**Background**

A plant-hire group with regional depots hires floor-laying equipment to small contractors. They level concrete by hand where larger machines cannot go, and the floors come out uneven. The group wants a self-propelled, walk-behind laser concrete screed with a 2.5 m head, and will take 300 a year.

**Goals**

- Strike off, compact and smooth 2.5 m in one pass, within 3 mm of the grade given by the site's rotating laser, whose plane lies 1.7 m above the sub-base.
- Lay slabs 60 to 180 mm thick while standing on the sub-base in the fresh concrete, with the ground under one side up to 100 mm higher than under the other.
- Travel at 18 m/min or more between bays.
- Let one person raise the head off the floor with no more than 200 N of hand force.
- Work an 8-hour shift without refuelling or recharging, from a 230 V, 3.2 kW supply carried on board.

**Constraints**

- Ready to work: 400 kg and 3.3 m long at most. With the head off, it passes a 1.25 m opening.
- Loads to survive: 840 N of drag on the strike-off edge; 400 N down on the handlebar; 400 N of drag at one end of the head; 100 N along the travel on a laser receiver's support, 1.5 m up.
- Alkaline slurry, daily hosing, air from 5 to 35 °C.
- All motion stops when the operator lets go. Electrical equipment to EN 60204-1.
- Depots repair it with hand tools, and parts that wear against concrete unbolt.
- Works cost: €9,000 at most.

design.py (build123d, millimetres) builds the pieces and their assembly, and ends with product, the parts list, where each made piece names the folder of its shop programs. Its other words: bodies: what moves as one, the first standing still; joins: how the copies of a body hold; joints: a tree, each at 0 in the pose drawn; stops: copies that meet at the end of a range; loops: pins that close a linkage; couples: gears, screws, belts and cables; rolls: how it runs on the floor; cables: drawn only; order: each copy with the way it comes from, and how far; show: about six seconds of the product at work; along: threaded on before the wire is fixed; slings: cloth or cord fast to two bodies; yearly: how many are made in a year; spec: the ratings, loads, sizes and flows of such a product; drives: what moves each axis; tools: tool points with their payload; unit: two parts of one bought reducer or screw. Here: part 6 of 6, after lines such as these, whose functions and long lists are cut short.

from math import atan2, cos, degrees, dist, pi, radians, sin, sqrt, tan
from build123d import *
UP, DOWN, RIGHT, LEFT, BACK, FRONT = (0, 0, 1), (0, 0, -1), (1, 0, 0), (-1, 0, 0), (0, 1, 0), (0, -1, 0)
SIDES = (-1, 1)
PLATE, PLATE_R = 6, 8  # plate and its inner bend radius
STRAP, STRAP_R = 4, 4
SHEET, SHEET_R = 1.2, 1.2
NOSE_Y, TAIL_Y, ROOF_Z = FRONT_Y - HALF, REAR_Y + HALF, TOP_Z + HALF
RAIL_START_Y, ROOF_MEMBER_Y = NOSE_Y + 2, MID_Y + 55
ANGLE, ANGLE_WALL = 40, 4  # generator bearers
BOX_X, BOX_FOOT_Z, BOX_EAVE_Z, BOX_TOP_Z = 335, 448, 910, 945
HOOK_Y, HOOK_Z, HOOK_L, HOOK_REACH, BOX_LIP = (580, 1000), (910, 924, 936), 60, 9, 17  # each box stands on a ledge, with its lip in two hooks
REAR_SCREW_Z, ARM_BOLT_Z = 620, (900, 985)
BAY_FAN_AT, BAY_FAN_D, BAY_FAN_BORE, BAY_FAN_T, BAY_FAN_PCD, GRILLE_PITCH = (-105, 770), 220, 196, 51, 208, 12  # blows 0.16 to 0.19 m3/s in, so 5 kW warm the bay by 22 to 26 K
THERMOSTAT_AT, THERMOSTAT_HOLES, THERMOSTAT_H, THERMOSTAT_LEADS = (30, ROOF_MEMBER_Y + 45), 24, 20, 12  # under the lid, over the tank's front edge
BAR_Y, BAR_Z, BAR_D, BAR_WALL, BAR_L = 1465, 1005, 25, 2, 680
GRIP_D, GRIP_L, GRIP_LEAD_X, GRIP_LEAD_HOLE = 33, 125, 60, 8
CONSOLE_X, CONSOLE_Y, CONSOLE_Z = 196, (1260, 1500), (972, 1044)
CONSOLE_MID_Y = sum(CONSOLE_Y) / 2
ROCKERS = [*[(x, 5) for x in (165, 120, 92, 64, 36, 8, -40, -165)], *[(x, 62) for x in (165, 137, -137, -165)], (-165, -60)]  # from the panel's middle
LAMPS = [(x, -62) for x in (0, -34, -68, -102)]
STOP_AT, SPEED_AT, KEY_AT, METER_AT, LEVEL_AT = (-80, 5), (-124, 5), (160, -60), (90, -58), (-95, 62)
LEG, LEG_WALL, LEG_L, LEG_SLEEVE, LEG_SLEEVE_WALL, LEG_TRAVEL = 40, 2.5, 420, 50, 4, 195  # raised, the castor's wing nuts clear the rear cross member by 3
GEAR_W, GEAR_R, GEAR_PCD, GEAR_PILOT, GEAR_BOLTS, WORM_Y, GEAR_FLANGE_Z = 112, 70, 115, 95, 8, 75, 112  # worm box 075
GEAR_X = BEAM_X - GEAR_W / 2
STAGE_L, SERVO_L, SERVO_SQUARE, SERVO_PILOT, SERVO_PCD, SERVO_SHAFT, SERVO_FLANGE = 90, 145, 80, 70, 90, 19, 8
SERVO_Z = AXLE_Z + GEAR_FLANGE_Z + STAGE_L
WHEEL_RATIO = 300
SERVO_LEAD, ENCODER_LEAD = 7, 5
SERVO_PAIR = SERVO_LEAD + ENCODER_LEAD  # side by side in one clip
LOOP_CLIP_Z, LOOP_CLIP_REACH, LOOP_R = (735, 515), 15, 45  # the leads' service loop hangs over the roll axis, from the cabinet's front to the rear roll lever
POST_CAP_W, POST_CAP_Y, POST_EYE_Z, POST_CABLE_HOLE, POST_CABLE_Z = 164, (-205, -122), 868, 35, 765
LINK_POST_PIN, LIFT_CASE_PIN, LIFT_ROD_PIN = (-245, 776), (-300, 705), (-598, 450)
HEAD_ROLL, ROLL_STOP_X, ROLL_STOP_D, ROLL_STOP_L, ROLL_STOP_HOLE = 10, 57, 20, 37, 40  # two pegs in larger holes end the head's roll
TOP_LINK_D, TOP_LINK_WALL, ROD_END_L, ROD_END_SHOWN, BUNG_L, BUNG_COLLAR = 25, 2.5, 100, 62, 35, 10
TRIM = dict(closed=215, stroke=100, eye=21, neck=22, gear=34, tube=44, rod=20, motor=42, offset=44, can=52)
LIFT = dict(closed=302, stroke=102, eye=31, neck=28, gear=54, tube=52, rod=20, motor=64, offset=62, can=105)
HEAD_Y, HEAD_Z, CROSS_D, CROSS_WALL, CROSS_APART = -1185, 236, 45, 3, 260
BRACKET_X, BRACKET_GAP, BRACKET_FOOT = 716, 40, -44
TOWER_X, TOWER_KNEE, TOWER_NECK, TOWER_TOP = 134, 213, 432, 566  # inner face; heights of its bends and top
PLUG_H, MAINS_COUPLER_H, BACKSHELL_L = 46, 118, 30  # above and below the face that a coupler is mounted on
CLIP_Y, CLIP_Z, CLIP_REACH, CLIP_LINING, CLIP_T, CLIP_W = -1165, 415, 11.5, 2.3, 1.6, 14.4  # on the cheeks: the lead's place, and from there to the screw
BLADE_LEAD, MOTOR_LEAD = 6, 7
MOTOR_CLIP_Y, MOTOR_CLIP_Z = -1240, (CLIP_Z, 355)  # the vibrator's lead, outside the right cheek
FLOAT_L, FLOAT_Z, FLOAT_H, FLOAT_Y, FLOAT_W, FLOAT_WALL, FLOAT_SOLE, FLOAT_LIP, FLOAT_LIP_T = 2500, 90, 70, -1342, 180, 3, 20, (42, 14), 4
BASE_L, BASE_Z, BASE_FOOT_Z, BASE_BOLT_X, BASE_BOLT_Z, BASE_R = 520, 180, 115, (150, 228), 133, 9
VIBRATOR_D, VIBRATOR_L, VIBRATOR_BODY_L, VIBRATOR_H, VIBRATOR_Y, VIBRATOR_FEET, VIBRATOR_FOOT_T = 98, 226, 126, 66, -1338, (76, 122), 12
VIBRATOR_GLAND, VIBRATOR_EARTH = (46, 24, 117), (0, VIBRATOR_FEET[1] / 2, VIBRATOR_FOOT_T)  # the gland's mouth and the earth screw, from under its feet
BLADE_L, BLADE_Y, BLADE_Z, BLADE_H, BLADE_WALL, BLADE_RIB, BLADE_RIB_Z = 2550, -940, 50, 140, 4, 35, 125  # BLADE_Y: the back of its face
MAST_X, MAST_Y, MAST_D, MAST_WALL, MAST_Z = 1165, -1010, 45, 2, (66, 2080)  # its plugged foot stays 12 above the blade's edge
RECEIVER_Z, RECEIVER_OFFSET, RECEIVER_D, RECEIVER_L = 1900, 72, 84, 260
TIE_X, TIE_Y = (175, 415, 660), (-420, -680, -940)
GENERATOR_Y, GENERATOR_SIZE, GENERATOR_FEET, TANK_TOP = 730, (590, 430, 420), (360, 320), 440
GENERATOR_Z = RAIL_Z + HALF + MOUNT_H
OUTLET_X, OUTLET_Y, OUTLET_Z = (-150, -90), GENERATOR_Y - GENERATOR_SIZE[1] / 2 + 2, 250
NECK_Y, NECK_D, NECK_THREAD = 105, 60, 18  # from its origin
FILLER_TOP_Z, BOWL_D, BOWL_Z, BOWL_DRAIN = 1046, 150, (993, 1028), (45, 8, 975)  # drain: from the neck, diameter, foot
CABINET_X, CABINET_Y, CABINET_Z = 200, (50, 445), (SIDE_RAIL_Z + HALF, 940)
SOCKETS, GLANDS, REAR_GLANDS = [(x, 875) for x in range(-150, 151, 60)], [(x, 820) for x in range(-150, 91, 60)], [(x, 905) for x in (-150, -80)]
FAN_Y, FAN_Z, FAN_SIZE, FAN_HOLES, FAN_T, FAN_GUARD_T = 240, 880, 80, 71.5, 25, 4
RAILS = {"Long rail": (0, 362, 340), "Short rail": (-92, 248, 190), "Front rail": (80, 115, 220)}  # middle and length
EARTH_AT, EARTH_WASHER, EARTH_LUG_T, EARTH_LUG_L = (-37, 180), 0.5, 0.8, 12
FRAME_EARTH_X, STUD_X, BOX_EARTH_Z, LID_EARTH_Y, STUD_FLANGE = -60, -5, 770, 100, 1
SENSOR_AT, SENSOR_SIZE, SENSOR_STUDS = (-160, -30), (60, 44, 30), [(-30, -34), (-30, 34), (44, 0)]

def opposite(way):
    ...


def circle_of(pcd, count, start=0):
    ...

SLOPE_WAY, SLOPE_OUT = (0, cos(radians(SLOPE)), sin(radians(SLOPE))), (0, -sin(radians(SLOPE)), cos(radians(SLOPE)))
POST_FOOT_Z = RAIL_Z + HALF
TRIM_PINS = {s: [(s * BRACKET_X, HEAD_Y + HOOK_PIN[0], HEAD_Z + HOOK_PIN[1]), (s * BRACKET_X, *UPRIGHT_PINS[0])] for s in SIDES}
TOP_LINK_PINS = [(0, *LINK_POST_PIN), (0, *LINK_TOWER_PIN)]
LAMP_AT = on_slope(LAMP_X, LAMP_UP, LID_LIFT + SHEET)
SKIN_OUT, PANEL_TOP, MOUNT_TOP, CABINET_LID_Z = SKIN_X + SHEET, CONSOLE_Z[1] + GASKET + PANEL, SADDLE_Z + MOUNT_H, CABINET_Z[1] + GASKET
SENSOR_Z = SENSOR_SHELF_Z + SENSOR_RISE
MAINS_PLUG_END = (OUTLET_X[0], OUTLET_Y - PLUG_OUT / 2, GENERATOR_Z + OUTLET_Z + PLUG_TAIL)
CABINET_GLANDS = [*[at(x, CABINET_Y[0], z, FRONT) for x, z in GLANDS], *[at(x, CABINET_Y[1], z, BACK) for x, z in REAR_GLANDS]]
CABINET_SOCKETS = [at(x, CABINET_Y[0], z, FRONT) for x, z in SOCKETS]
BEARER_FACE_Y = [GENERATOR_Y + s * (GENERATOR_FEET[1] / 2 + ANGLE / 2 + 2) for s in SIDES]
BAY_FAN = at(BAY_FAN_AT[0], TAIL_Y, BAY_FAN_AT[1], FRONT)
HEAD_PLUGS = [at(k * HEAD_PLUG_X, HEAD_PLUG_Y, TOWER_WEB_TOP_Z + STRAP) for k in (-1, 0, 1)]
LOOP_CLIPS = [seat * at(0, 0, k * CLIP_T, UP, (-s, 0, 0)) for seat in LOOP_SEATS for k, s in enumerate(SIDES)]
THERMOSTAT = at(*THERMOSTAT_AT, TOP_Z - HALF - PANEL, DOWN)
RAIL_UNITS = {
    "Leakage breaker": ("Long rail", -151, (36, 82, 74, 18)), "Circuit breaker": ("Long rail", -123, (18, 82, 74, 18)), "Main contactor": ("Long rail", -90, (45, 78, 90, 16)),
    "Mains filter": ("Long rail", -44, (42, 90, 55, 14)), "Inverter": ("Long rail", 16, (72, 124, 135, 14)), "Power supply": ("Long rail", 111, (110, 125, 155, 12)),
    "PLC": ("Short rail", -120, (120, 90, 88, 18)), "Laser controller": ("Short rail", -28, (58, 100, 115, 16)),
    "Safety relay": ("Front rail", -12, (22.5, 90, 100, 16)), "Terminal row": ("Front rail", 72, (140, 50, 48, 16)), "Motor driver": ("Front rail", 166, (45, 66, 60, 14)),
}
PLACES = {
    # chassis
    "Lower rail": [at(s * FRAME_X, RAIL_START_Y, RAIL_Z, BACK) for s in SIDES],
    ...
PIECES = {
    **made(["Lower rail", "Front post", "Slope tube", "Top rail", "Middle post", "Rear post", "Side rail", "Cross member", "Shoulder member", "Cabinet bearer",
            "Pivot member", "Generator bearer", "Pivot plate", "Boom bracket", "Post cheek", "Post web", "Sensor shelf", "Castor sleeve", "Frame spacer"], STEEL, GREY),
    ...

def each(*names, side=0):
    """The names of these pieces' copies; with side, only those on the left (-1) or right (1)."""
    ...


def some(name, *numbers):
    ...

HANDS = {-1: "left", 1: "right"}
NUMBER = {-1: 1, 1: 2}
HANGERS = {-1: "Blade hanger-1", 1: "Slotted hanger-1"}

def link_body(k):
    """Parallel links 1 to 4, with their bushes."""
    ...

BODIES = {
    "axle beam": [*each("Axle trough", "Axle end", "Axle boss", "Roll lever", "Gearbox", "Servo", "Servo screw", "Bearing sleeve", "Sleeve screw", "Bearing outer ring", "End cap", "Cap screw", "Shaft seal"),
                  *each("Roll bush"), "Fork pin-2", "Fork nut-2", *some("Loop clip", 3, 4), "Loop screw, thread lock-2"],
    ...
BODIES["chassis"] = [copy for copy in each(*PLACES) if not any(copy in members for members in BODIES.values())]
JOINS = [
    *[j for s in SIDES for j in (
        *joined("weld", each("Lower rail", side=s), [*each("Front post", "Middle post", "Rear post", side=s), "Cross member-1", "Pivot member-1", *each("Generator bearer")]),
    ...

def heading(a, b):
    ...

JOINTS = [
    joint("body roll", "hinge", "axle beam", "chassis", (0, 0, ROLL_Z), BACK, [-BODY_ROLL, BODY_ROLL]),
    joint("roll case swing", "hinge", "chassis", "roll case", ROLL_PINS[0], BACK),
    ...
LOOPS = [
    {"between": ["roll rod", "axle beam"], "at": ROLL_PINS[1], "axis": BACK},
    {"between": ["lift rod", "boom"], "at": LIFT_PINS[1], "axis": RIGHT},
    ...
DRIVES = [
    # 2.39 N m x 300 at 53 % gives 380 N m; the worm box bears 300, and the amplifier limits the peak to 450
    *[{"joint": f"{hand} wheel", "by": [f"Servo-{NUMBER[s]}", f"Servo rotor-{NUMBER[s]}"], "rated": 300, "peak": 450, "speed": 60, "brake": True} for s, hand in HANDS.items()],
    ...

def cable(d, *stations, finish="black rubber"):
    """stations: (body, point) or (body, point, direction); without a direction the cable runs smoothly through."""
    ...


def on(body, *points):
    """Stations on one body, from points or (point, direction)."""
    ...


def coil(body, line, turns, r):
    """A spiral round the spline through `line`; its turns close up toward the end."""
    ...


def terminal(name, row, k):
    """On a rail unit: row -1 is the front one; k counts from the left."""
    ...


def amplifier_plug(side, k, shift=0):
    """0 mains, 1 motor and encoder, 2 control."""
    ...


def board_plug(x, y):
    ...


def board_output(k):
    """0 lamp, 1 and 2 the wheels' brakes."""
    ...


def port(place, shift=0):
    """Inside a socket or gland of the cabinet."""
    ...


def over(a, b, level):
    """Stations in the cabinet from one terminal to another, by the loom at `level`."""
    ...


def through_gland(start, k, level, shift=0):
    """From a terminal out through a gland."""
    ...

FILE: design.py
def to_head(socket, d, clock, last):
    """From a plug of the cabinet through the post and along the top link as far as y = last; clock: its place in the loom."""
    x, z = SOCKETS[socket]
    side, high = sin(radians(clock)), cos(radians(clock))
    r = (TOP_LINK_D + d) / 2 + 0.2

    def on_link(y):
        way = heading(*TOP_LINK_PINS)
        return (r * side, y, LINK_POST_PIN[1] + way[2] / way[1] * (y - LINK_POST_PIN[0]) + r * high), way

    hole = (10 * sin(radians(2.5 * clock)), POST_CABLE_Z + 10 * cos(radians(2.5 * clock)))
    return [*on("chassis", ((x, CABINET_Y[0] - 46, z), FRONT), (0.9 * x, -28, z - 32), (0.45 * x, -48, hole[1] + 22), ((hole[0], -98, hole[1]), FRONT), ((hole[0], NOSE_Y - 14, hole[1]), FRONT),
                (r * side, -195, 795), (r * side, LINK_POST_PIN[0], 810)),
            *on("post rod end", on_link(-400), on_link(last))]


def on_case(name, k, side):
    """Where a lead enters an actuator's gearbox, from the side of its local y."""
    a, place = LIFT if name == "Lift case" else TRIM, PLACES[name][k]
    return (place * Pos(a["offset"] / 2, side * (max(a["tube"], a["motor"]) / 2 + 1), a["neck"] + a["gear"] / 2)).position, Plane(place).y_dir * -side


def head_plug(k, top):
    """Where a lead meets the cord grip of a coupler, going down: 0 and 1 are the blade actuators', 2 the vibrator's."""
    return (HEAD_PLUGS[k] * Pos(0, 0, (MAINS_COUPLER_H if k == 2 else PLUG_H) if top else -BACKSHELL_L)).position, DOWN


def to_coupler(k, d, *down):
    """From the cabinet, over the tower's top pins and out between its cheeks."""
    x = 8 * (k - 1)
    return cable(d, *to_head(2 + k, d, 28 * (k - 1), -1090), *on("head", (x, -1199, 807), (1.3 * x, -1250, 770), *down, head_plug(k, True)))


def blade_leads(s):
    """As far as the head's coupler; from there over the edge of a cheek, down its outside, along the inner cross tube and up the side bracket."""
    k, cheek, wall, tube = NUMBER[s] - 1, TOWER_X + PLATE + BLADE_LEAD / 2 + CLIP_LINING, BRACKET_X - BRACKET_GAP / 2 - PLATE - 3.5, HEAD_Z + CROSS_D / 2 + 3.2
    out, up_the_plate, to_the_hook = (s, 0, 0), (0, 0.2, 1), (0, 1, 0.2)
    bight = {-1: [((-56, -1274, 491), (-1, -0.25, 0)), ((-76, -1281, 516), (0.1, 0, 1))], 1: [((20, -1285, 488), (0.85, -0.5, 0)), ((58, -1295, 522), (0.3, 0.1, 1))]}[s]
    down = [*bight, (s * 60, -1278, 610), ((s * 54, -1243, 650), (0.1 * s, 1, 0)), (s * 82, -1206, 590),
            ((s * (cheek + 1), -1168, 456), (0.25 * s, 0.1, -1)), ((s * cheek, CLIP_Y, CLIP_Z + 8), DOWN), ((s * cheek, CLIP_Y, CLIP_Z - 8), DOWN), ((s * cheek, HEAD_Y, tube + 27), DOWN),
            ((s * (TIE_X[0] - 3), HEAD_Y, tube), out), ((s * (TIE_X[-1] + 3), HEAD_Y, tube), out), ((s * wall, -1182, tube + 26), up_the_plate), ((s * wall, -1140, 500), up_the_plate),
            ((s * wall, -1090, 542), to_the_hook), (s * (wall - 18), -1030, 525), (s * (wall - 24), -1004, 494)]
    return [to_coupler(k, BLADE_LEAD, (15 * (k - 1), -1268, 690)),
            cable(BLADE_LEAD, *on("head", head_plug(k, False), *down), (f"{HANDS[s]} blade case", *on_case("Actuator case", k, -s)))]


def vibrator_leads():
    """As far as the head's coupler; from there round the right cheek, down through two clips, and in a free loop, which takes the shaking, to the motor's gland."""
    cheek, gland = TOWER_X + PLATE + MOTOR_LEAD / 2 + CLIP_LINING, Vector(0, VIBRATOR_Y, BASE_Z) + VIBRATOR_GLAND
    down = [((62, -1276, 484), (1, -0.2, -0.1)), ((122, -1281, 478), (1, 0.25, -0.2)), ((cheek, MOTOR_CLIP_Y, MOTOR_CLIP_Z[0] + 10), DOWN), ((cheek, MOTOR_CLIP_Y, MOTOR_CLIP_Z[1] - 8), DOWN),
            ((cheek + 14, -1280, 304), (0.1, -1, -0.15)), ((TOWER_X - 8, gland.Y, gland.Z), LEFT), (gland, LEFT)]
    return [to_coupler(2, MOTOR_LEAD, (24, -1269, 715)), cable(MOTOR_LEAD, *on("head", head_plug(2, False), *down))]


def lug_end(place):
    """Where the wire leaves an earth lug."""
    return tuple((place * Pos(EARTH_LUG_L, 0, 2)).position), tuple(Plane(place).x_dir)


COILS = {-1: [(-1114, -1030, 1581), (-1022, -1030, 1345), (-851, -1030, 1076), (-580, -1030, 766), (-401, -1030, 677), (-245, -1030, 654), (-110, -1030, 684)],
         1: [(973, -1030, 1483), (917, -1030, 1295), (744, -1030, 940), (596, -1030, 768), (474, -1030, 664), (358, -1030, 622), (200, -1030, 635)]}
COIL_TURNS, COIL_R = 72, 13


def receiver_lead(s):
    plug = (s * (MAST_X - RECEIVER_OFFSET), MAST_Y, RECEIVER_Z - RECEIVER_L / 2 - 22)
    return cable(4, ("blade", plug, DOWN), *coil("blade", COILS[s], COIL_TURNS, COIL_R), *[(body, p, *map(opposite, way)) for body, p, *way in to_head(3 + 2 * s, 4, 56 * s, -960)[::-1]])


TO_LOOP = [((73, -11, 803), (-3, -1, -3)), ((27, 20, 777), (-2, 3, -1))]  # the right pair, from its gland inward and back to the cabinet's front


def servo_lead(s, d, out, plug, finish):
    """From its gland to the cabinet's clip, in a free loop to the roll lever's clip, and up to the servo. Only the loop flexes as the body rolls.

    out: 1 on the outer side of its pair, -1 on the inner. plug: its mouth, ahead of the servo's face and above its seat.
    """
    gland, in_clip, half = 1 if s < 0 else 4, out * (SERVO_PAIR - d) / 2, Vector(UP) * CLIP_W / 2
    shift = in_clip + 0.2 * out  # a web parts the gland's two holes
    upper, lower = ((clip * Pos(-LOOP_CLIP_REACH - in_clip, 0, SERVO_PAIR / 2 + CLIP_LINING)).position for clip in LOOP_CLIPS[NUMBER[s] - 1::2])
    inward = [((s * (x + in_clip), y, z - in_clip), (s * u, v, w)) for (x, y, z), (u, v, w) in TO_LOOP]
    half_circle = [(lower - half + Vector(0, 1 + u, -v) * LOOP_R, (0, -v, -u)) for u, v in circle_of(2, 8)[:5]]
    mouth, slant = Vector(s * GEAR_X, WORM_Y - SERVO_SQUARE / 2 - plug[0], SERVO_Z + plug[1]), Vector(s, 0, 1).normalized()
    return cable(d, *through_gland(amplifier_plug(s, 1, -2 * shift), gland, 916 - shift + 4 * s, s * shift), *on("chassis", *inward, (upper + half, DOWN), (upper - half, DOWN)),
                 *on("axle beam", *half_circle, (lower + half, UP), (mouth - (slant + BACK) * 5 * d, slant), (mouth, BACK)), finish=finish)

def servo_leads(s):
    return [servo_lead(s, SERVO_LEAD, 1, (14, 88), "orange plastic"), servo_lead(s, ENCODER_LEAD, -1, (6, SERVO_L - 16), "green plastic")]


LOOM_END = (0, CONSOLE_Y[0] + 25, ARM_BOLT_Z[1] + 12)
PANEL_PARTS = [*[(p, 22) for p in ROCKERS], *[(p, 36) for p in (*LAMPS, STOP_AT, SPEED_AT, KEY_AT)], (METER_AT, 30)]
CABINET_WIRES = [
    # 230 V
    (5, terminal("Leakage breaker", 1, 0), terminal("Circuit breaker", 1, 1), 835), (5, terminal("Circuit breaker", -1, 0), terminal("Main contactor", 1, 1), 845),
    (5, terminal("Circuit breaker", -1, 1), terminal("Power supply", 1, 0), 915), (5, terminal("Main contactor", -1, 0), terminal("Mains filter", -1, 0), 850),
    (5, terminal("Mains filter", 1, 2), terminal("Inverter", 1, 1), 880), (5, terminal("Inverter", -1, 1), port(CABINET_SOCKETS[4]), 925),
    *[(6, terminal("Mains filter", 1, k), amplifier_plug(s, 0), 915 + 4 * s) for k, s in enumerate(SIDES)],
    # 24 V
    (8, terminal("Power supply", -1, 5), terminal("Terminal row", 1, 9), 920), (6, terminal("Terminal row", 1, 7), terminal("Main contactor", -1, 2), 900),
    (6, terminal("Main contactor", 1, 2), terminal("Laser controller", 1, 3), 880), (4, terminal("Laser controller", 1, 2), board_plug(-28, -37), 890),
    (6, terminal("Main contactor", 1, 2), terminal("Motor driver", 1, 2), 906),
    (4, terminal("Terminal row", 1, 0), terminal("PLC", -1, 7), 865), (4, board_output(0), port(CABINET_SOCKETS[0]), 850),
    *[(3, board_output(1 + k), terminal("Safety relay", -1, k), 856 + 4 * k) for k in range(2)], *[(3, terminal("Safety relay", 1, k), amplifier_plug(s, 1, -12), 902) for k, s in enumerate(SIDES)],
    *[(3, terminal("Terminal row", 1, 1 + k), ((s * (CABINET_X - SHEET - FAN_T), FAN_Y - 30, FAN_Z + 30), (-s, 0, 0)), 910) for k, s in enumerate(SIDES)],
    # control
    (4, terminal("Terminal row", 1, 4), port(CABINET_GLANDS[6], 2), 925), (3, terminal("Terminal row", 1, 5), terminal("Main contactor", 1, 0), 905),
    (3, terminal("PLC", 1, 5), terminal("Inverter", -1, 0), 872), (4, terminal("PLC", -1, 3), terminal("Motor driver", 1, 0), 896),
    (4, terminal("PLC", 1, 6), terminal("Laser controller", 1, 1), 870), (4, terminal("PLC", -1, 6), board_plug(45, 15), 840),
    *[(5, terminal("PLC", -1, 4 + k), amplifier_plug(s, 2), 928) for k, s in enumerate(SIDES)],
    *[(4 if k in (0, 3) else 6, terminal("Laser controller", -1, k), port(CABINET_SOCKETS[socket]), 885) for k, socket in enumerate((1, 2, 3, 5))],
    # safety relay: the grip's cores, its supply, its signal output, safe torque off and the enable inputs
    (4, terminal("Safety relay", 1, 0), port(CABINET_GLANDS[6], -2), 932), (3, terminal("Terminal row", -1, 2), terminal("Safety relay", -1, 1), 848), (3, terminal("Safety relay", -1, 0), terminal("PLC", -1, 2), 876),
    *[(3, terminal("Safety relay", 1, 1), amplifier_plug(s, 2, -10), 914) for s in SIDES], (3, terminal("Safety relay", 1, 1), terminal("Inverter", -1, 2), 892),
    (3, terminal("Safety relay", 1, 0), terminal("Laser controller", 1, 0), 876), (3, terminal("Safety relay", 1, 1), terminal("Motor driver", 1, 1), 858),
]
EARTH_WIRE = "green-yellow plastic"


def to_generator(x):
    """Down in front of the generator, to a terminal on its outlet panel."""
    return [((x, 492, 880), DOWN), ((x, 492, GENERATOR_Z + OUTLET_Z + 25), DOWN), ((x, OUTLET_Y, GENERATOR_Z + OUTLET_Z), BACK)]


CABLES = [
    cable(9, *through_gland(terminal("Leakage breaker", -1, 1), 5, 905, 1.8), *on("chassis", ((*MAINS_PLUG_END[:2], 874), DOWN), (MAINS_PLUG_END, DOWN))),
    cable(3, *through_gland(terminal("Terminal row", 1, 3), 5, 900, -4.6), *on("chassis", (-168, 494, 875), ((-190, 494, 750), DOWN), ((-190, OUTLET_Y, GENERATOR_Z + OUTLET_Z), BACK))),
    cable(6, *on("chassis", ((BAY_FAN * Pos(0, BAY_FAN_PCD / 2, BAY_FAN_T)).position, FRONT), (BAY_FAN_AT[0], 985, 905), (-95, 840, 935), (-30, 560, 938), *to_generator(-20))),
    *[cable(2.5, *on("chassis", ((THERMOSTAT * Pos(u, 0, THERMOSTAT_H)).position, DOWN), ((THERMOSTAT_AT[0] + u, ROOF_MEMBER_Y + 5, 940), (0, -1, -0.4)), *to_generator(THERMOSTAT_AT[0] + u)))
      for u in (-THERMOSTAT_LEADS / 2, THERMOSTAT_LEADS / 2)],
    cable(BOWL_DRAIN[1], *on("chassis", ((0, GENERATOR_Y + NECK_Y + BOWL_DRAIN[0], BOWL_DRAIN[2]), DOWN), (0, 912, 925), ((0, 960, 840), DOWN), ((0, 960, 600), DOWN),
                             ((0, GENERATOR_Y + GENERATOR_FEET[1] / 2 + 30, 470), DOWN), ((0, BEARER_FACE_Y[1] + 4.2, POST_FOOT_Z - ANGLE + 4), DOWN))),  # the spill bowl's drain hose
    cable(11, *through_gland(terminal("PLC", 1, 2), 6, 880), *on("chassis", (-80, 560, 940), (-80, 850, 960), ((0, TAIL_Y - 30, ARM_BOLT_Z[1]), BACK), ((0, TAIL_Y + 32, ARM_BOLT_Z[1]), BACK),
                                                                 ((0, CONSOLE_Y[0] - 30, ARM_BOLT_Z[1] + 12), BACK), (LOOM_END, BACK)), finish="grey plastic"),
    *[cable(2.5, *on("chassis", (LOOM_END, BACK), (0.8 * x, CONSOLE_MID_Y + y - 12, CONSOLE_Z[0] + 14), ((x, CONSOLE_MID_Y + y, PANEL_TOP - depth), UP)), finish="blue plastic") for (x, y), depth in PANEL_PARTS],
    *[cable(d, *over(a, b, level), finish="grey plastic") for d, a, b, level in CABINET_WIRES],
    cable(4, *over(terminal("Mains filter", -1, 2), lug_end(PLACES["Earth lug"][0]), 895), finish=EARTH_WIRE),
    cable(4, *over(terminal("Terminal row", -1, 1), lug_end(PLACES["Stud lug"][0]), 812), finish=EARTH_WIRE),
    cable(4, *on("chassis", lug_end(PLACES["Stud lug"][1]), (-30, 170, 925), (-110, 160, 920), (-90, 110, 900), (-10, 105, 860), (terminal("Terminal row", -1, 0)[0], DOWN)), finish=EARTH_WIRE),  # with slack to lift the lid
    cable(4, *on("chassis", lug_end(PLACES["Earth lug"][1]), (FRAME_EARTH_X, 528, 485), ((FRAME_EARTH_X, 497, 668), UP),
                 ((FRAME_EARTH_X, OUTLET_Y, GENERATOR_Z + 215), BACK)), finish=EARTH_WIRE),  # frame to generator, across the rubber mounts
    cable(3.5, *on("chassis", (LOOM_END, BACK), ((GRIP_LEAD_X, BAR_Y - 30, BAR_Z), BACK), ((GRIP_LEAD_X, BAR_Y - 7, BAR_Z), BACK), ((GRIP_LEAD_X + 12, BAR_Y + 5, BAR_Z), RIGHT),
                   ((BAR_L / 2, BAR_Y, BAR_Z), RIGHT)), finish="blue plastic"),  # presence grip
    cable(6, *through_gland(terminal("PLC", -1, 0), 0, 850), *on("chassis", (-155, -18, 812), ((SENSOR_AT[0], SENSOR_AT[1], SENSOR_Z + STRAP + SENSOR_SIZE[2]), DOWN))),
    cable(5, *on("chassis", ((SOCKETS[0][0], CABINET_Y[0] - 46, SOCKETS[0][1]), FRONT), (-125, -22, 888), (-40, -18, 905), (130, -18, 905), (170, 8, 925), (120, 26, 950), (55, 48, 956),
                 (Vector(LAMP_AT) - Vector(SLOPE_OUT) * 18, SLOPE_OUT))),  # with slack to lift the lid and reach the plug
    cable(6, *through_gland(terminal("Motor driver", -1, 0), 2, 862), *on("chassis", (-38, -15, 780), (-41, -80, 715), (-41, NOSE_Y - 10, 670), (-44, -190, 590), (-66, -262, 590)), ("lift case", *on_case("Lift case", 0, -1))),
    cable(6, *through_gland(terminal("Motor driver", -1, 2), 3, 826), ("chassis", (50, -25, 790)), ("chassis", (135, 14, 700)), ("roll case", *on_case("Roll case", 0, -1))),
    *[lead for s in SIDES for lead in (*servo_leads(s), *blade_leads(s), receiver_lead(s))],
    *vibrator_leads(),
    cable(3, *on("head", lug_end(PLACES["Earth lug"][3]), ((25, -1240, 197), RIGHT), ((100, -1242, 197), RIGHT), (lug_end(PLACES["Earth lug"][2])[0], UP)), finish=EARTH_WIRE),  # vibrator to head
]


def put(names, way=UP, travel=60):
    return {"put": names, "from": list(way), "travel": travel}


def by_way(names, *path):
    """path: straight moves, from its place outward."""
    return {"put": names, "path": [list(move) for move in path]}


def one_by_one(names, way=UP, travel=60):
    return [put([name], way, travel) for name in names]


def fitted(names, travel=40, back=False):
    """Screws, nuts, pins and bushes come in along their own axes."""
    ways = {}
    for name in names:
        piece, _, number = name.rpartition("-")
        way = Plane(PLACES[piece][int(number) - 1]).z_dir * (-1 if back else 1)
        ways.setdefault(tuple(round(v, 4) + 0 for v in way), []).append(name)
    return [put(group, way, travel) for way, group in ways.items()]


def bolted(bolts, nuts, travel=40):
    return [*fitted(bolts, travel), *fitted(nuts, 25)]


def group(name, steps, way=UP, travel=100, **more):
    """Built aside, then brought in as one."""
    return [{"group": name, "steps": steps}, {"put": [f"@{name}"], **(more or {"from": list(way), "travel": travel})}]


def side_frame(s):
    k = NUMBER[s]
    return [put([f"Lower rail-{k}"]), put(each("Front post", "Middle post", "Rear post", side=s)), put([f"Side rail-{k}"], (s, 0, 0)), put([f"Slope tube-{k}"], SLOPE_OUT), put([f"Top rail-{k}"]),
            *fitted(each("Frame spacer", side=s), back=True)]


def wheel_bearing(s):
    out, inward, (inner, outer) = (s, 0, 0), (-s, 0, 0), (2 * NUMBER[s] - 1, 2 * NUMBER[s])
    return group(f"{HANDS[s]} bearing sleeve", [
        put(each("Bearing sleeve", side=s)),
        put([f"Bearing outer ring-{inner}", f"Bearing inner ring-{inner}"], inward, 30), put([f"Bearing outer ring-{outer}", f"Bearing inner ring-{outer}"], out, 30),
        put(each("Wheel shaft", side=s), out, 300), put(each("Circlip", side=s), inward, 130), put(each("Key", side=s), UP, 20),
        *group(f"{HANDS[s]} end cap", [put(each("End cap", side=s)), put(each("Shaft seal", side=s), out, 20)], out, 110),
        *fitted(each("Cap screw", side=s), 25)], out, 140)


def wheel(s):
    out = (s, 0, 0)
    return [*group(f"{HANDS[s]} hub", [put(each("Wheel hub", side=s)), *fitted(each("Wheel stud", side=s), 50)], out, 90),
            put(each("Hub washer", side=s), out, 20), *fitted(each("Hub screw", side=s), 30),
            put(each("Rim", "Tyre", "Tyre valve", side=s), out, 250), *fitted(each("Wheel nut", side=s), 30),
            by_way(each("Freewheel pin", side=s), (0, 0, 74), (s * 120, 0, 0)), by_way(each("Freewheel nut", side=s), (0, 0, -16), (s * 120, 0, 0))]


def side_cover(s):
    out, hand, nuts = (s, 0, 0), HANDS[s].title(), each("Box nut", side=s)
    box = [put([f"{hand} side box-1"]), *fitted(nuts[2:], 15), *([put(["Window-1"], RIGHT, 100)] if s < 0 else [])]
    return [*group(f"{HANDS[s]} side panel", [put([f"{hand} side panel-1"]), put(each("Box hook", side=s), out, 20), *fitted(nuts[:2], 15)], out, 220),
            *fitted(each("Panel knob", "Face knob", "Panel screw", side=s), 25),
            *group(f"{HANDS[s]} side box", box, path=[[0, 0, HOOK_Z[2] + 1 + BOX_LIP - BOX_TOP_Z], [120 * s, 0, 0]]), *fitted(each("Box knob", side=s), 25),
            put(each("Lifting eye", side=s), out, 30), *bolted(each("Eye bolt", side=s), each("Eye nut", side=s), 60)]


def bushed_link(k):
    return group(f"link {k}", [put(link_body(k)[:1]), *fitted(link_body(k)[1:], 15)], BACK, 80)


def blade_lift(s):
    k = NUMBER[s]

    def pin(name, number):
        return bolted([each(f"{name} pin", side=s)[number]], [each(f"{name} nut", side=s)[number]], 75)

    gimbal = [put([f"Swivel-{k}"]), *fitted(each("Swivel shim", side=s), 20), put([f"Upright-{k}"], FRONT, 20), *fitted(each("Swivel screw", side=s), 60),
              *group(f"{HANDS[s]} hanger", [put([f"Hanger foot-{k}"]), put([HANGERS[s]], BACK, 20)], BACK, 70), *bolted([f"Post pin-{k + 1}"], [f"Post nut-{k + 1}"], 85)]
    return [*bushed_link(2 * k - 1), *pin("Bracket", 1), *bushed_link(2 * k), *pin("Bracket", 2),
            *group(f"{HANDS[s]} actuator", [put(each("Actuator case", "Actuator rod", side=s)), put(each("Gaiter", side=s), heading(*TRIM_PINS[s]), 200)], BACK, 80), put(some("Eye spacer", 2 * k + 1, 2 * k + 2), UP, 40), *pin("Bracket", 0),
            *group(f"{HANDS[s]} gimbal", gimbal, BACK, 60), *pin("Link", 0), *pin("Link", 1)]


def earthed(k, stack=("Earth washer", "Earth lug", "Earth screw")):
    return [step for name in stack for step in fitted([f"{name}-{k}"], 15)]


STUD_STACK = ("Earth stud", "Stud washer", "Stud lug", "Stud nut")


FRAME_ORDER = [
    *side_frame(-1),
    put([*each("Cross member", "Shoulder member", "Cabinet bearer", "Generator bearer", "Bulkhead")], RIGHT),
    *group("right side frame", side_frame(1), RIGHT),
    put(["Pivot member-1"], UP, 40), put(each("Pivot plate"), DOWN), put(["Castor sleeve-1"], BACK), put(["Plunger nut-1"], RIGHT), put(each("Frame lug"), LEFT, 30), put(["Sensor shelf-1"], UP, 30), put(["Thermostat tab-1"], DOWN, 30),
    *group("post", [put(["Boom bracket-1"]), put(["Post web-1"]), put(each("Post cheek")), put(["Post cap-1"])], FRONT),
    *fitted(each("Rivet nut", "Grommet"), 20), *earthed(2), *fitted(["Thermostat-1"]), *bolted(each("Thermostat screw"), each("Thermostat nut"), 20),
]

AXLE_ORDER = [
    put(["Axle trough-1"]), put(["Axle end-1"], LEFT), put(["Axle end-2"], RIGHT), put(each("Roll lever"), UP, 120), put(["Axle boss-1"], BACK, 260), *fitted(each("Roll bush"), 30),
    *[step for s in SIDES for step in (by_way(each("Gearbox", "Gearbox output", "Gearbox input", side=s), (-s * 5, 0, 0), (0, 0, 220)),
                                       *wheel_bearing(s), *fitted(each("Sleeve screw", side=s), 45),
                                       put(each("Servo", "Servo rotor", side=s), UP, 50), *fitted(each("Collet screw", side=s), 60), *fitted(each("Servo screw", side=s), 30))],
]

DECK_ORDER = [
    put(["Mounting plate-1"]), *fitted(each("Board standoff"), 15, back=True), *fitted(each("Deck nut"), 15), put(each(*RAILS, "Servo amplifier", "Relay board")),
    *earthed(1), *fitted(each("Rail screw", "Amplifier screw", "Board screw"), 15), put(each(*RAIL_UNITS), UP, 30),
]

HANDLE_ORDER = [
    put(["Console-1"]), *[by_way(each("Console nut", side=s), (0, 0, -5), (s * 60, 0, 0)) for s in SIDES],
    put(["Left handle arm-1"], LEFT), put(["Right handle arm-1"], RIGHT), put(each("Console ledge")), put(["Handlebar-1"], RIGHT, 560), *fitted(["Handlebar grommet-1"], 10), *fitted(each("Grip", "Presence grip"), 140),
    *bolted(["Handle gland-2"], ["Handle gland nut-2"]), put(["Console gasket-1"]),
    *group("switch panel", [put(["Switch panel-1"]), put(each("Rocker switch", "Signal lamp", "Stop button", "Speed knob", "Key switch", "Hour meter", "Bubble level")), *fitted(each("Switch nut"), 40)]),
    *fitted(each("Console screw"), 20),
]

BOOM_ORDER = [
    put(["Boom root-1"]), put(["Boom riser-1"], LEFT), put(["Boom tip-1"], LEFT), put(each("Boom tie"), RIGHT), put(each("Lug")),
    *one_by_one(["Boom root-2", "Boom riser-2", "Boom tip-2"], RIGHT), put(each("Boom boss"), RIGHT, 170), *fitted(each("Boom bush"), 30),
]

HEAD_ORDER = [
    put(["Tower shelf-1"]), put(each("Tower web", "Stop web")), put(["Tower boss-1"], FRONT, 130), put(["Plug shelf-1"]), put(["Left tower cheek-1"], LEFT), put(["Right tower cheek-1"], RIGHT), put(each("Cross tube"), RIGHT, 950),
    *[step for s in SIDES for step in one_by_one([*each("Side plate", side=s)[::s][:1], *each("Bracket foot", side=s), *each("Side plate", side=s)[::s][1:]], (s, 0, 0), 70)],
    *fitted(each("Tower bush"), 40), *fitted(each("Head power connector", "Head mains connector"), 40), *fitted(each("Head port nut"), 30),
    *earthed(3), *fitted(each("Lead clip", "Motor lead clip"), 20), *fitted(each("Clip screw"), 20),
    *[step for s in SIDES for step in group(f"{HANDS[s]} mounts", [
        put(each("Mount plate", side=s)), put(each("Float mount", side=s), DOWN, 30), *fitted(each("Upper mount nut", side=s), 25),
        put(each("Float bracket", side=s), DOWN, 30), *fitted(each("Lower mount nut", side=s), 25)], DOWN, 30)],
    *fitted(each("Foot bolt"), 60), *fitted(each("Snubber"), 50), *fitted(each("Snubber washer"), 25), *fitted(each("Foot nut"), 25),
    *group("float", [put(["Float-1"]), *[put(each("Float plug", side=s), (s, 0, 0), 20) for s in SIDES],
                     *group("vibrator", [put(["Vibrator base-1"]), put(each("Vibrator", "Vibrator cover", "Vibrator rotor")), *bolted(each("Vibrator bolt"), each("Vibrator nut")), *earthed(4)]),
                     *bolted(each("Base bolt"), each("Base nut"))], DOWN, 260),
    *bolted(each("Float bolt"), each("Float nut")),
    *blade_lift(-1), *blade_lift(1),
    *group("blade", [put(["Blade-1"]), put(each("Left wing", "Right wing"), BACK), *bolted(each("Wing screw"), some("Wing nut", 2, 4)),
                     *[by_way([f"Wing nut-{2 * NUMBER[s] - 1}"], (0, -14, 0), (s * 60, 0, 0)) for s in SIDES], *[put(each("Blade plug", side=s), (s, 0, 0), 20) for s in SIDES],
                     *fitted(each("Socket screw", "Hanger screw"), 65), *fitted(each("Socket spacer", "Hanger spacer"), 60), put(each("Mast socket"), FRONT), *fitted(each("Socket nut"), 25),
                     put(each("Mast clamp")), *fitted(each("Clamp screw"), 25)], BACK),
    *fitted(each("Hanger nut"), 25),
    {"put": each("Tube tie", "Actuator tie"), "in_place": "tied"},
]

TOP_LINK_ORDER = [
    put(["Top link-1"]), *fitted(each("Post tube end", "Tower tube end"), 40, back=True),
    *[step for end, pins in (("Post", TOP_LINK_PINS[::-1]), ("Tower", TOP_LINK_PINS))
      for step in group(f"{end.lower()} rod end", [put(each(f"{end} rod end", f"{end} rod end ball")), *fitted(each(f"{end} jam nut"), 60)], heading(*pins), 50)],
]

ORDER = [
    *FRAME_ORDER,
    *group("axle", AXLE_ORDER, DOWN, 330), put(each("Axle shim"), DOWN, 200), by_way(["Roll pin-1"], (0, 325, 0), (0, 0, -400)), *fitted(["Roll nut-1"], 25),
    put(["Roll case-1", "Roll rod-1"], (-0.5, 0, 0.87), 120), by_way(some("Fork pin", 1, 2), (0, 50, 0), (0, 0, 500)), by_way(some("Fork nut", 1, 2), (0, -14, 0), (-40, 0, 0), (0, 0, 500)),
    put(each("Sensor stud")), *fitted(some("Sensor nut", *range(1, 7)), 45), put(some("Sensor nut", 7, 8, 9), UP, 30),
    *group("tilt sensor", [put(["Sensor plate-1"]), put(["Tilt sensor-1"]), *fitted(each("Sensor screw"), 15)], UP, 30), put(some("Sensor nut", 10, 11, 12), UP, 30),
    *group("generator", [put(each("Generator frame", "Generator engine", "Alternator", "Starter battery", "Fuel tank")), put(each("Generator mount"), DOWN, 30),
                         *[by_way(some("Generator nut", k, k + 2), (0, 0, 18), (0, 120 * s, 0)) for s, k in NUMBER.items()], *fitted(["Mains plug-1"])], path=[[0, 0, 20], [-600, 0, 0]]),
    *fitted(some("Generator nut", 5, 6, 7, 8), 25), put(["Fuel filler-1"], UP, 130), put(["Fuel cap-1"], UP, 30),
    *group("cabinet", [put(["Cabinet-1"]), *fitted(each("Cabinet nut"), 10), *group("cabinet front", [put(["Cabinet front-1"]), *fitted(["Loop nut-1"], 10)], FRONT, 60),
                       put(["Cabinet back-1"], BACK), *earthed(1, STUD_STACK), put(["Cabinet gasket-1"])], UP, 330),
    put(each("Deck spacer"), UP, 240),
    *group("mounting plate", DECK_ORDER, UP, 330), *fitted(each("Deck screw"), 30),
    *[by_way(each("Fan", side=s), (-2 * s, 0, 0), (0, 0, 220)) for s in SIDES], *fitted(each("Fan guard"), 60), *fitted(each("Fan screw"), 25),
    by_way(["Twin gland-3", "Cabinet gland-4"], (0, 55, 0), (-350, 0, 0)),
    *bolted([*some("Cabinet gland", 1, 2, 3), *some("Twin gland", 1, 2), *each("Power connector", "Signal connector", "Mains connector")], each("Port nut"), 20),
    *fitted(some("Loop clip", 1, 3), 20), *fitted(some("Loop clip", 2, 4), 20), *fitted(each("Loop screw, thread lock"), 20),
    *group("cabinet lid", [put(["Cabinet lid-1"]), *earthed(2, STUD_STACK)], UP, 130), *fitted(each("Cabinet lid screw"), 15),
    *group("rear panel", [put(["Rear panel-1"]), *bolted(["Handle gland-1"], ["Handle gland nut-1"]), *fitted(["Bay fan-1"]), *fitted(each("Bay fan screw"), 25)], BACK), *fitted(each("Rear panel screw"), 20),
    *group("handle", HANDLE_ORDER, BACK), *bolted(each("Arm bolt"), each("Arm nut"), 60),
    *side_cover(-1), *side_cover(1),
    *group("castor leg", [put(["Castor foot-1"]), put(["Castor leg-1"]), put(each("Castor plate", "Castor fork", "Castor wheel"), DOWN), *bolted(each("Castor bolt"), each("Castor nut"), 30)], DOWN, 230),
    *bolted(["Leg pin-1"], ["Leg nut-1"], 65), put(each("Plunger body", "Plunger"), RIGHT),
    *wheel(-1), *wheel(1),
    *group("boom", BOOM_ORDER, FRONT), *bolted(["Boom pin-1"], ["Boom nut-1"], 200),
    put(["Lift case-1", "Lift rod-1"], (0, -0.65, 0.76), 150), put(some("Eye spacer", 1, 2), (0, -0.65, 0.76), 80), *bolted(["Post pin-1", "Fork pin-3"], ["Post nut-1", "Fork nut-3"], 85),
    *group("yoke", [put(["Yoke bar-1"]), put(each("Yoke ear"), BACK, 30), put(each("Spindle", "Roll stop"), FRONT, 30)], FRONT), *bolted(["Boom pin-2"], ["Boom nut-2"], 200),
    *group("head", HEAD_ORDER, path=[[0, -160, 0], [0, 0, -420], [0, -500, 0]]), *fitted(["Spindle washer-1"], 40), *fitted(["Roll nut-2"], 40),
    *group("top link", TOP_LINK_ORDER, UP, 120), put(each("Rod end spacer"), UP, 70), *bolted(each("Top link pin"), each("Top link nut"), 90), {"put": each("Link tie"), "in_place": "tied"},
    put(each("Mast"), UP, 280), put(each("Mast spacer"), FRONT, 50), *bolted(each("Mast pin"), each("Mast nut"), 120), *fitted(each("Clamp knob")),
    *[put(each("Receiver", "Receiver window", side=s), UP, 330) for s in SIDES], *fitted(each("Receiver knob")), *fitted(each("Mast plug"), 25),
    *group("lid", [put(["Lid-1"]), *fitted(each("Lid pad"), 15, back=True), put(each("Work lamp", "Lamp lens"), SLOPE_OUT), *fitted(["Lamp nut-1"], 25)], UP, 100), *fitted(each("Lid knob"), 25),
]

product = {
    "name": "Walk-behind laser concrete screed",
    "yearly": 300,
    "pieces": PIECES,
    "bodies": BODIES,
    "joins": JOINS,
    "joints": JOINTS,
    "loops": LOOPS,
    "couples": [{"follows": f"{hand} servo", "drive": f"{hand} wheel", "ratio": WHEEL_RATIO, "between": [f"Gearbox input-{NUMBER[s]}", f"Gearbox output-{NUMBER[s]}"], "unit": True} for s, hand in HANDS.items()],
    "stops": [*[{"joint": "head roll", "at": s * HEAD_ROLL, "between": ["Stop web-1", "Roll stop-1"]} for s in SIDES],
              {"joint": "castor lift", "at": 0, "between": ["Leg pin-1", "Castor sleeve-1"]}, {"joint": "castor lift", "at": LEG_TRAVEL, "between": ["Castor foot-1", "Castor sleeve-1"]}],
    "slings": [[f"Gaiter-{NUMBER[s]}", f"{hand} blade case", f"{hand} blade rod"] for s, hand in HANDS.items()],
    "drives": DRIVES,
    "tools": [{"on": "Blade-1", "at": [0, BLADE_Y, BLADE_Z], "payload_kg": 0}],
    # The head outweighs the tail: the float rests on the concrete, which is not drawn, with 120 N on a full tank and 185 N on an empty one; 110 to 170 N on the handlebar lift it.
    "rolls": {"along": BACK, "wheels": [["left wheel", "Tyre-1"], ["right wheel", "Tyre-2"], ["castor wheel", "Castor wheel-1"]]},
    "cables": CABLES,
    "order": ORDER,
    "show": [
        {"move": {"left blade lift": -35, "right blade lift": -35}, "seconds": 0.8},
        {"move": {"roll": 350, "vibrator": 2160, "left blade lift": -65, "right blade lift": -20, "roll actuator": 4}, "seconds": 1.3},
        {"move": {"roll": 700, "vibrator": 4320, "left blade lift": -25, "right blade lift": -60, "roll actuator": -4}, "seconds": 1.3},
        {"move": {"boom lift": -80, "left blade lift": -80, "right blade lift": -80, "roll actuator": 0}, "seconds": 1.3},
        {"move": {"roll": 0, "head roll": 4}, "seconds": 1.2},
        {"move": {"boom lift": 0, "left blade lift": 0, "right blade lift": 0, "head roll": 0}, "seconds": 1},
    ],
    "spec": {"grams": 310000, "volts": 230, "watts": 3200,
             "loads": [{"on": "Blade-1", "newtons": 840, "way": FRONT, "at": [0, BLADE_Y, BLADE_Z + 40]}, {"on": "Handlebar-1", "newtons": 400, "way": DOWN},
                       {"on": "Float-1", "newtons": 400, "way": FRONT, "at": [FLOAT_L / 2, FLOAT_Y, FLOAT_Z]}, {"on": "Mast-1", "newtons": 100, "way": FRONT, "at": [-MAST_X, MAST_Y, 1500]}]},
}
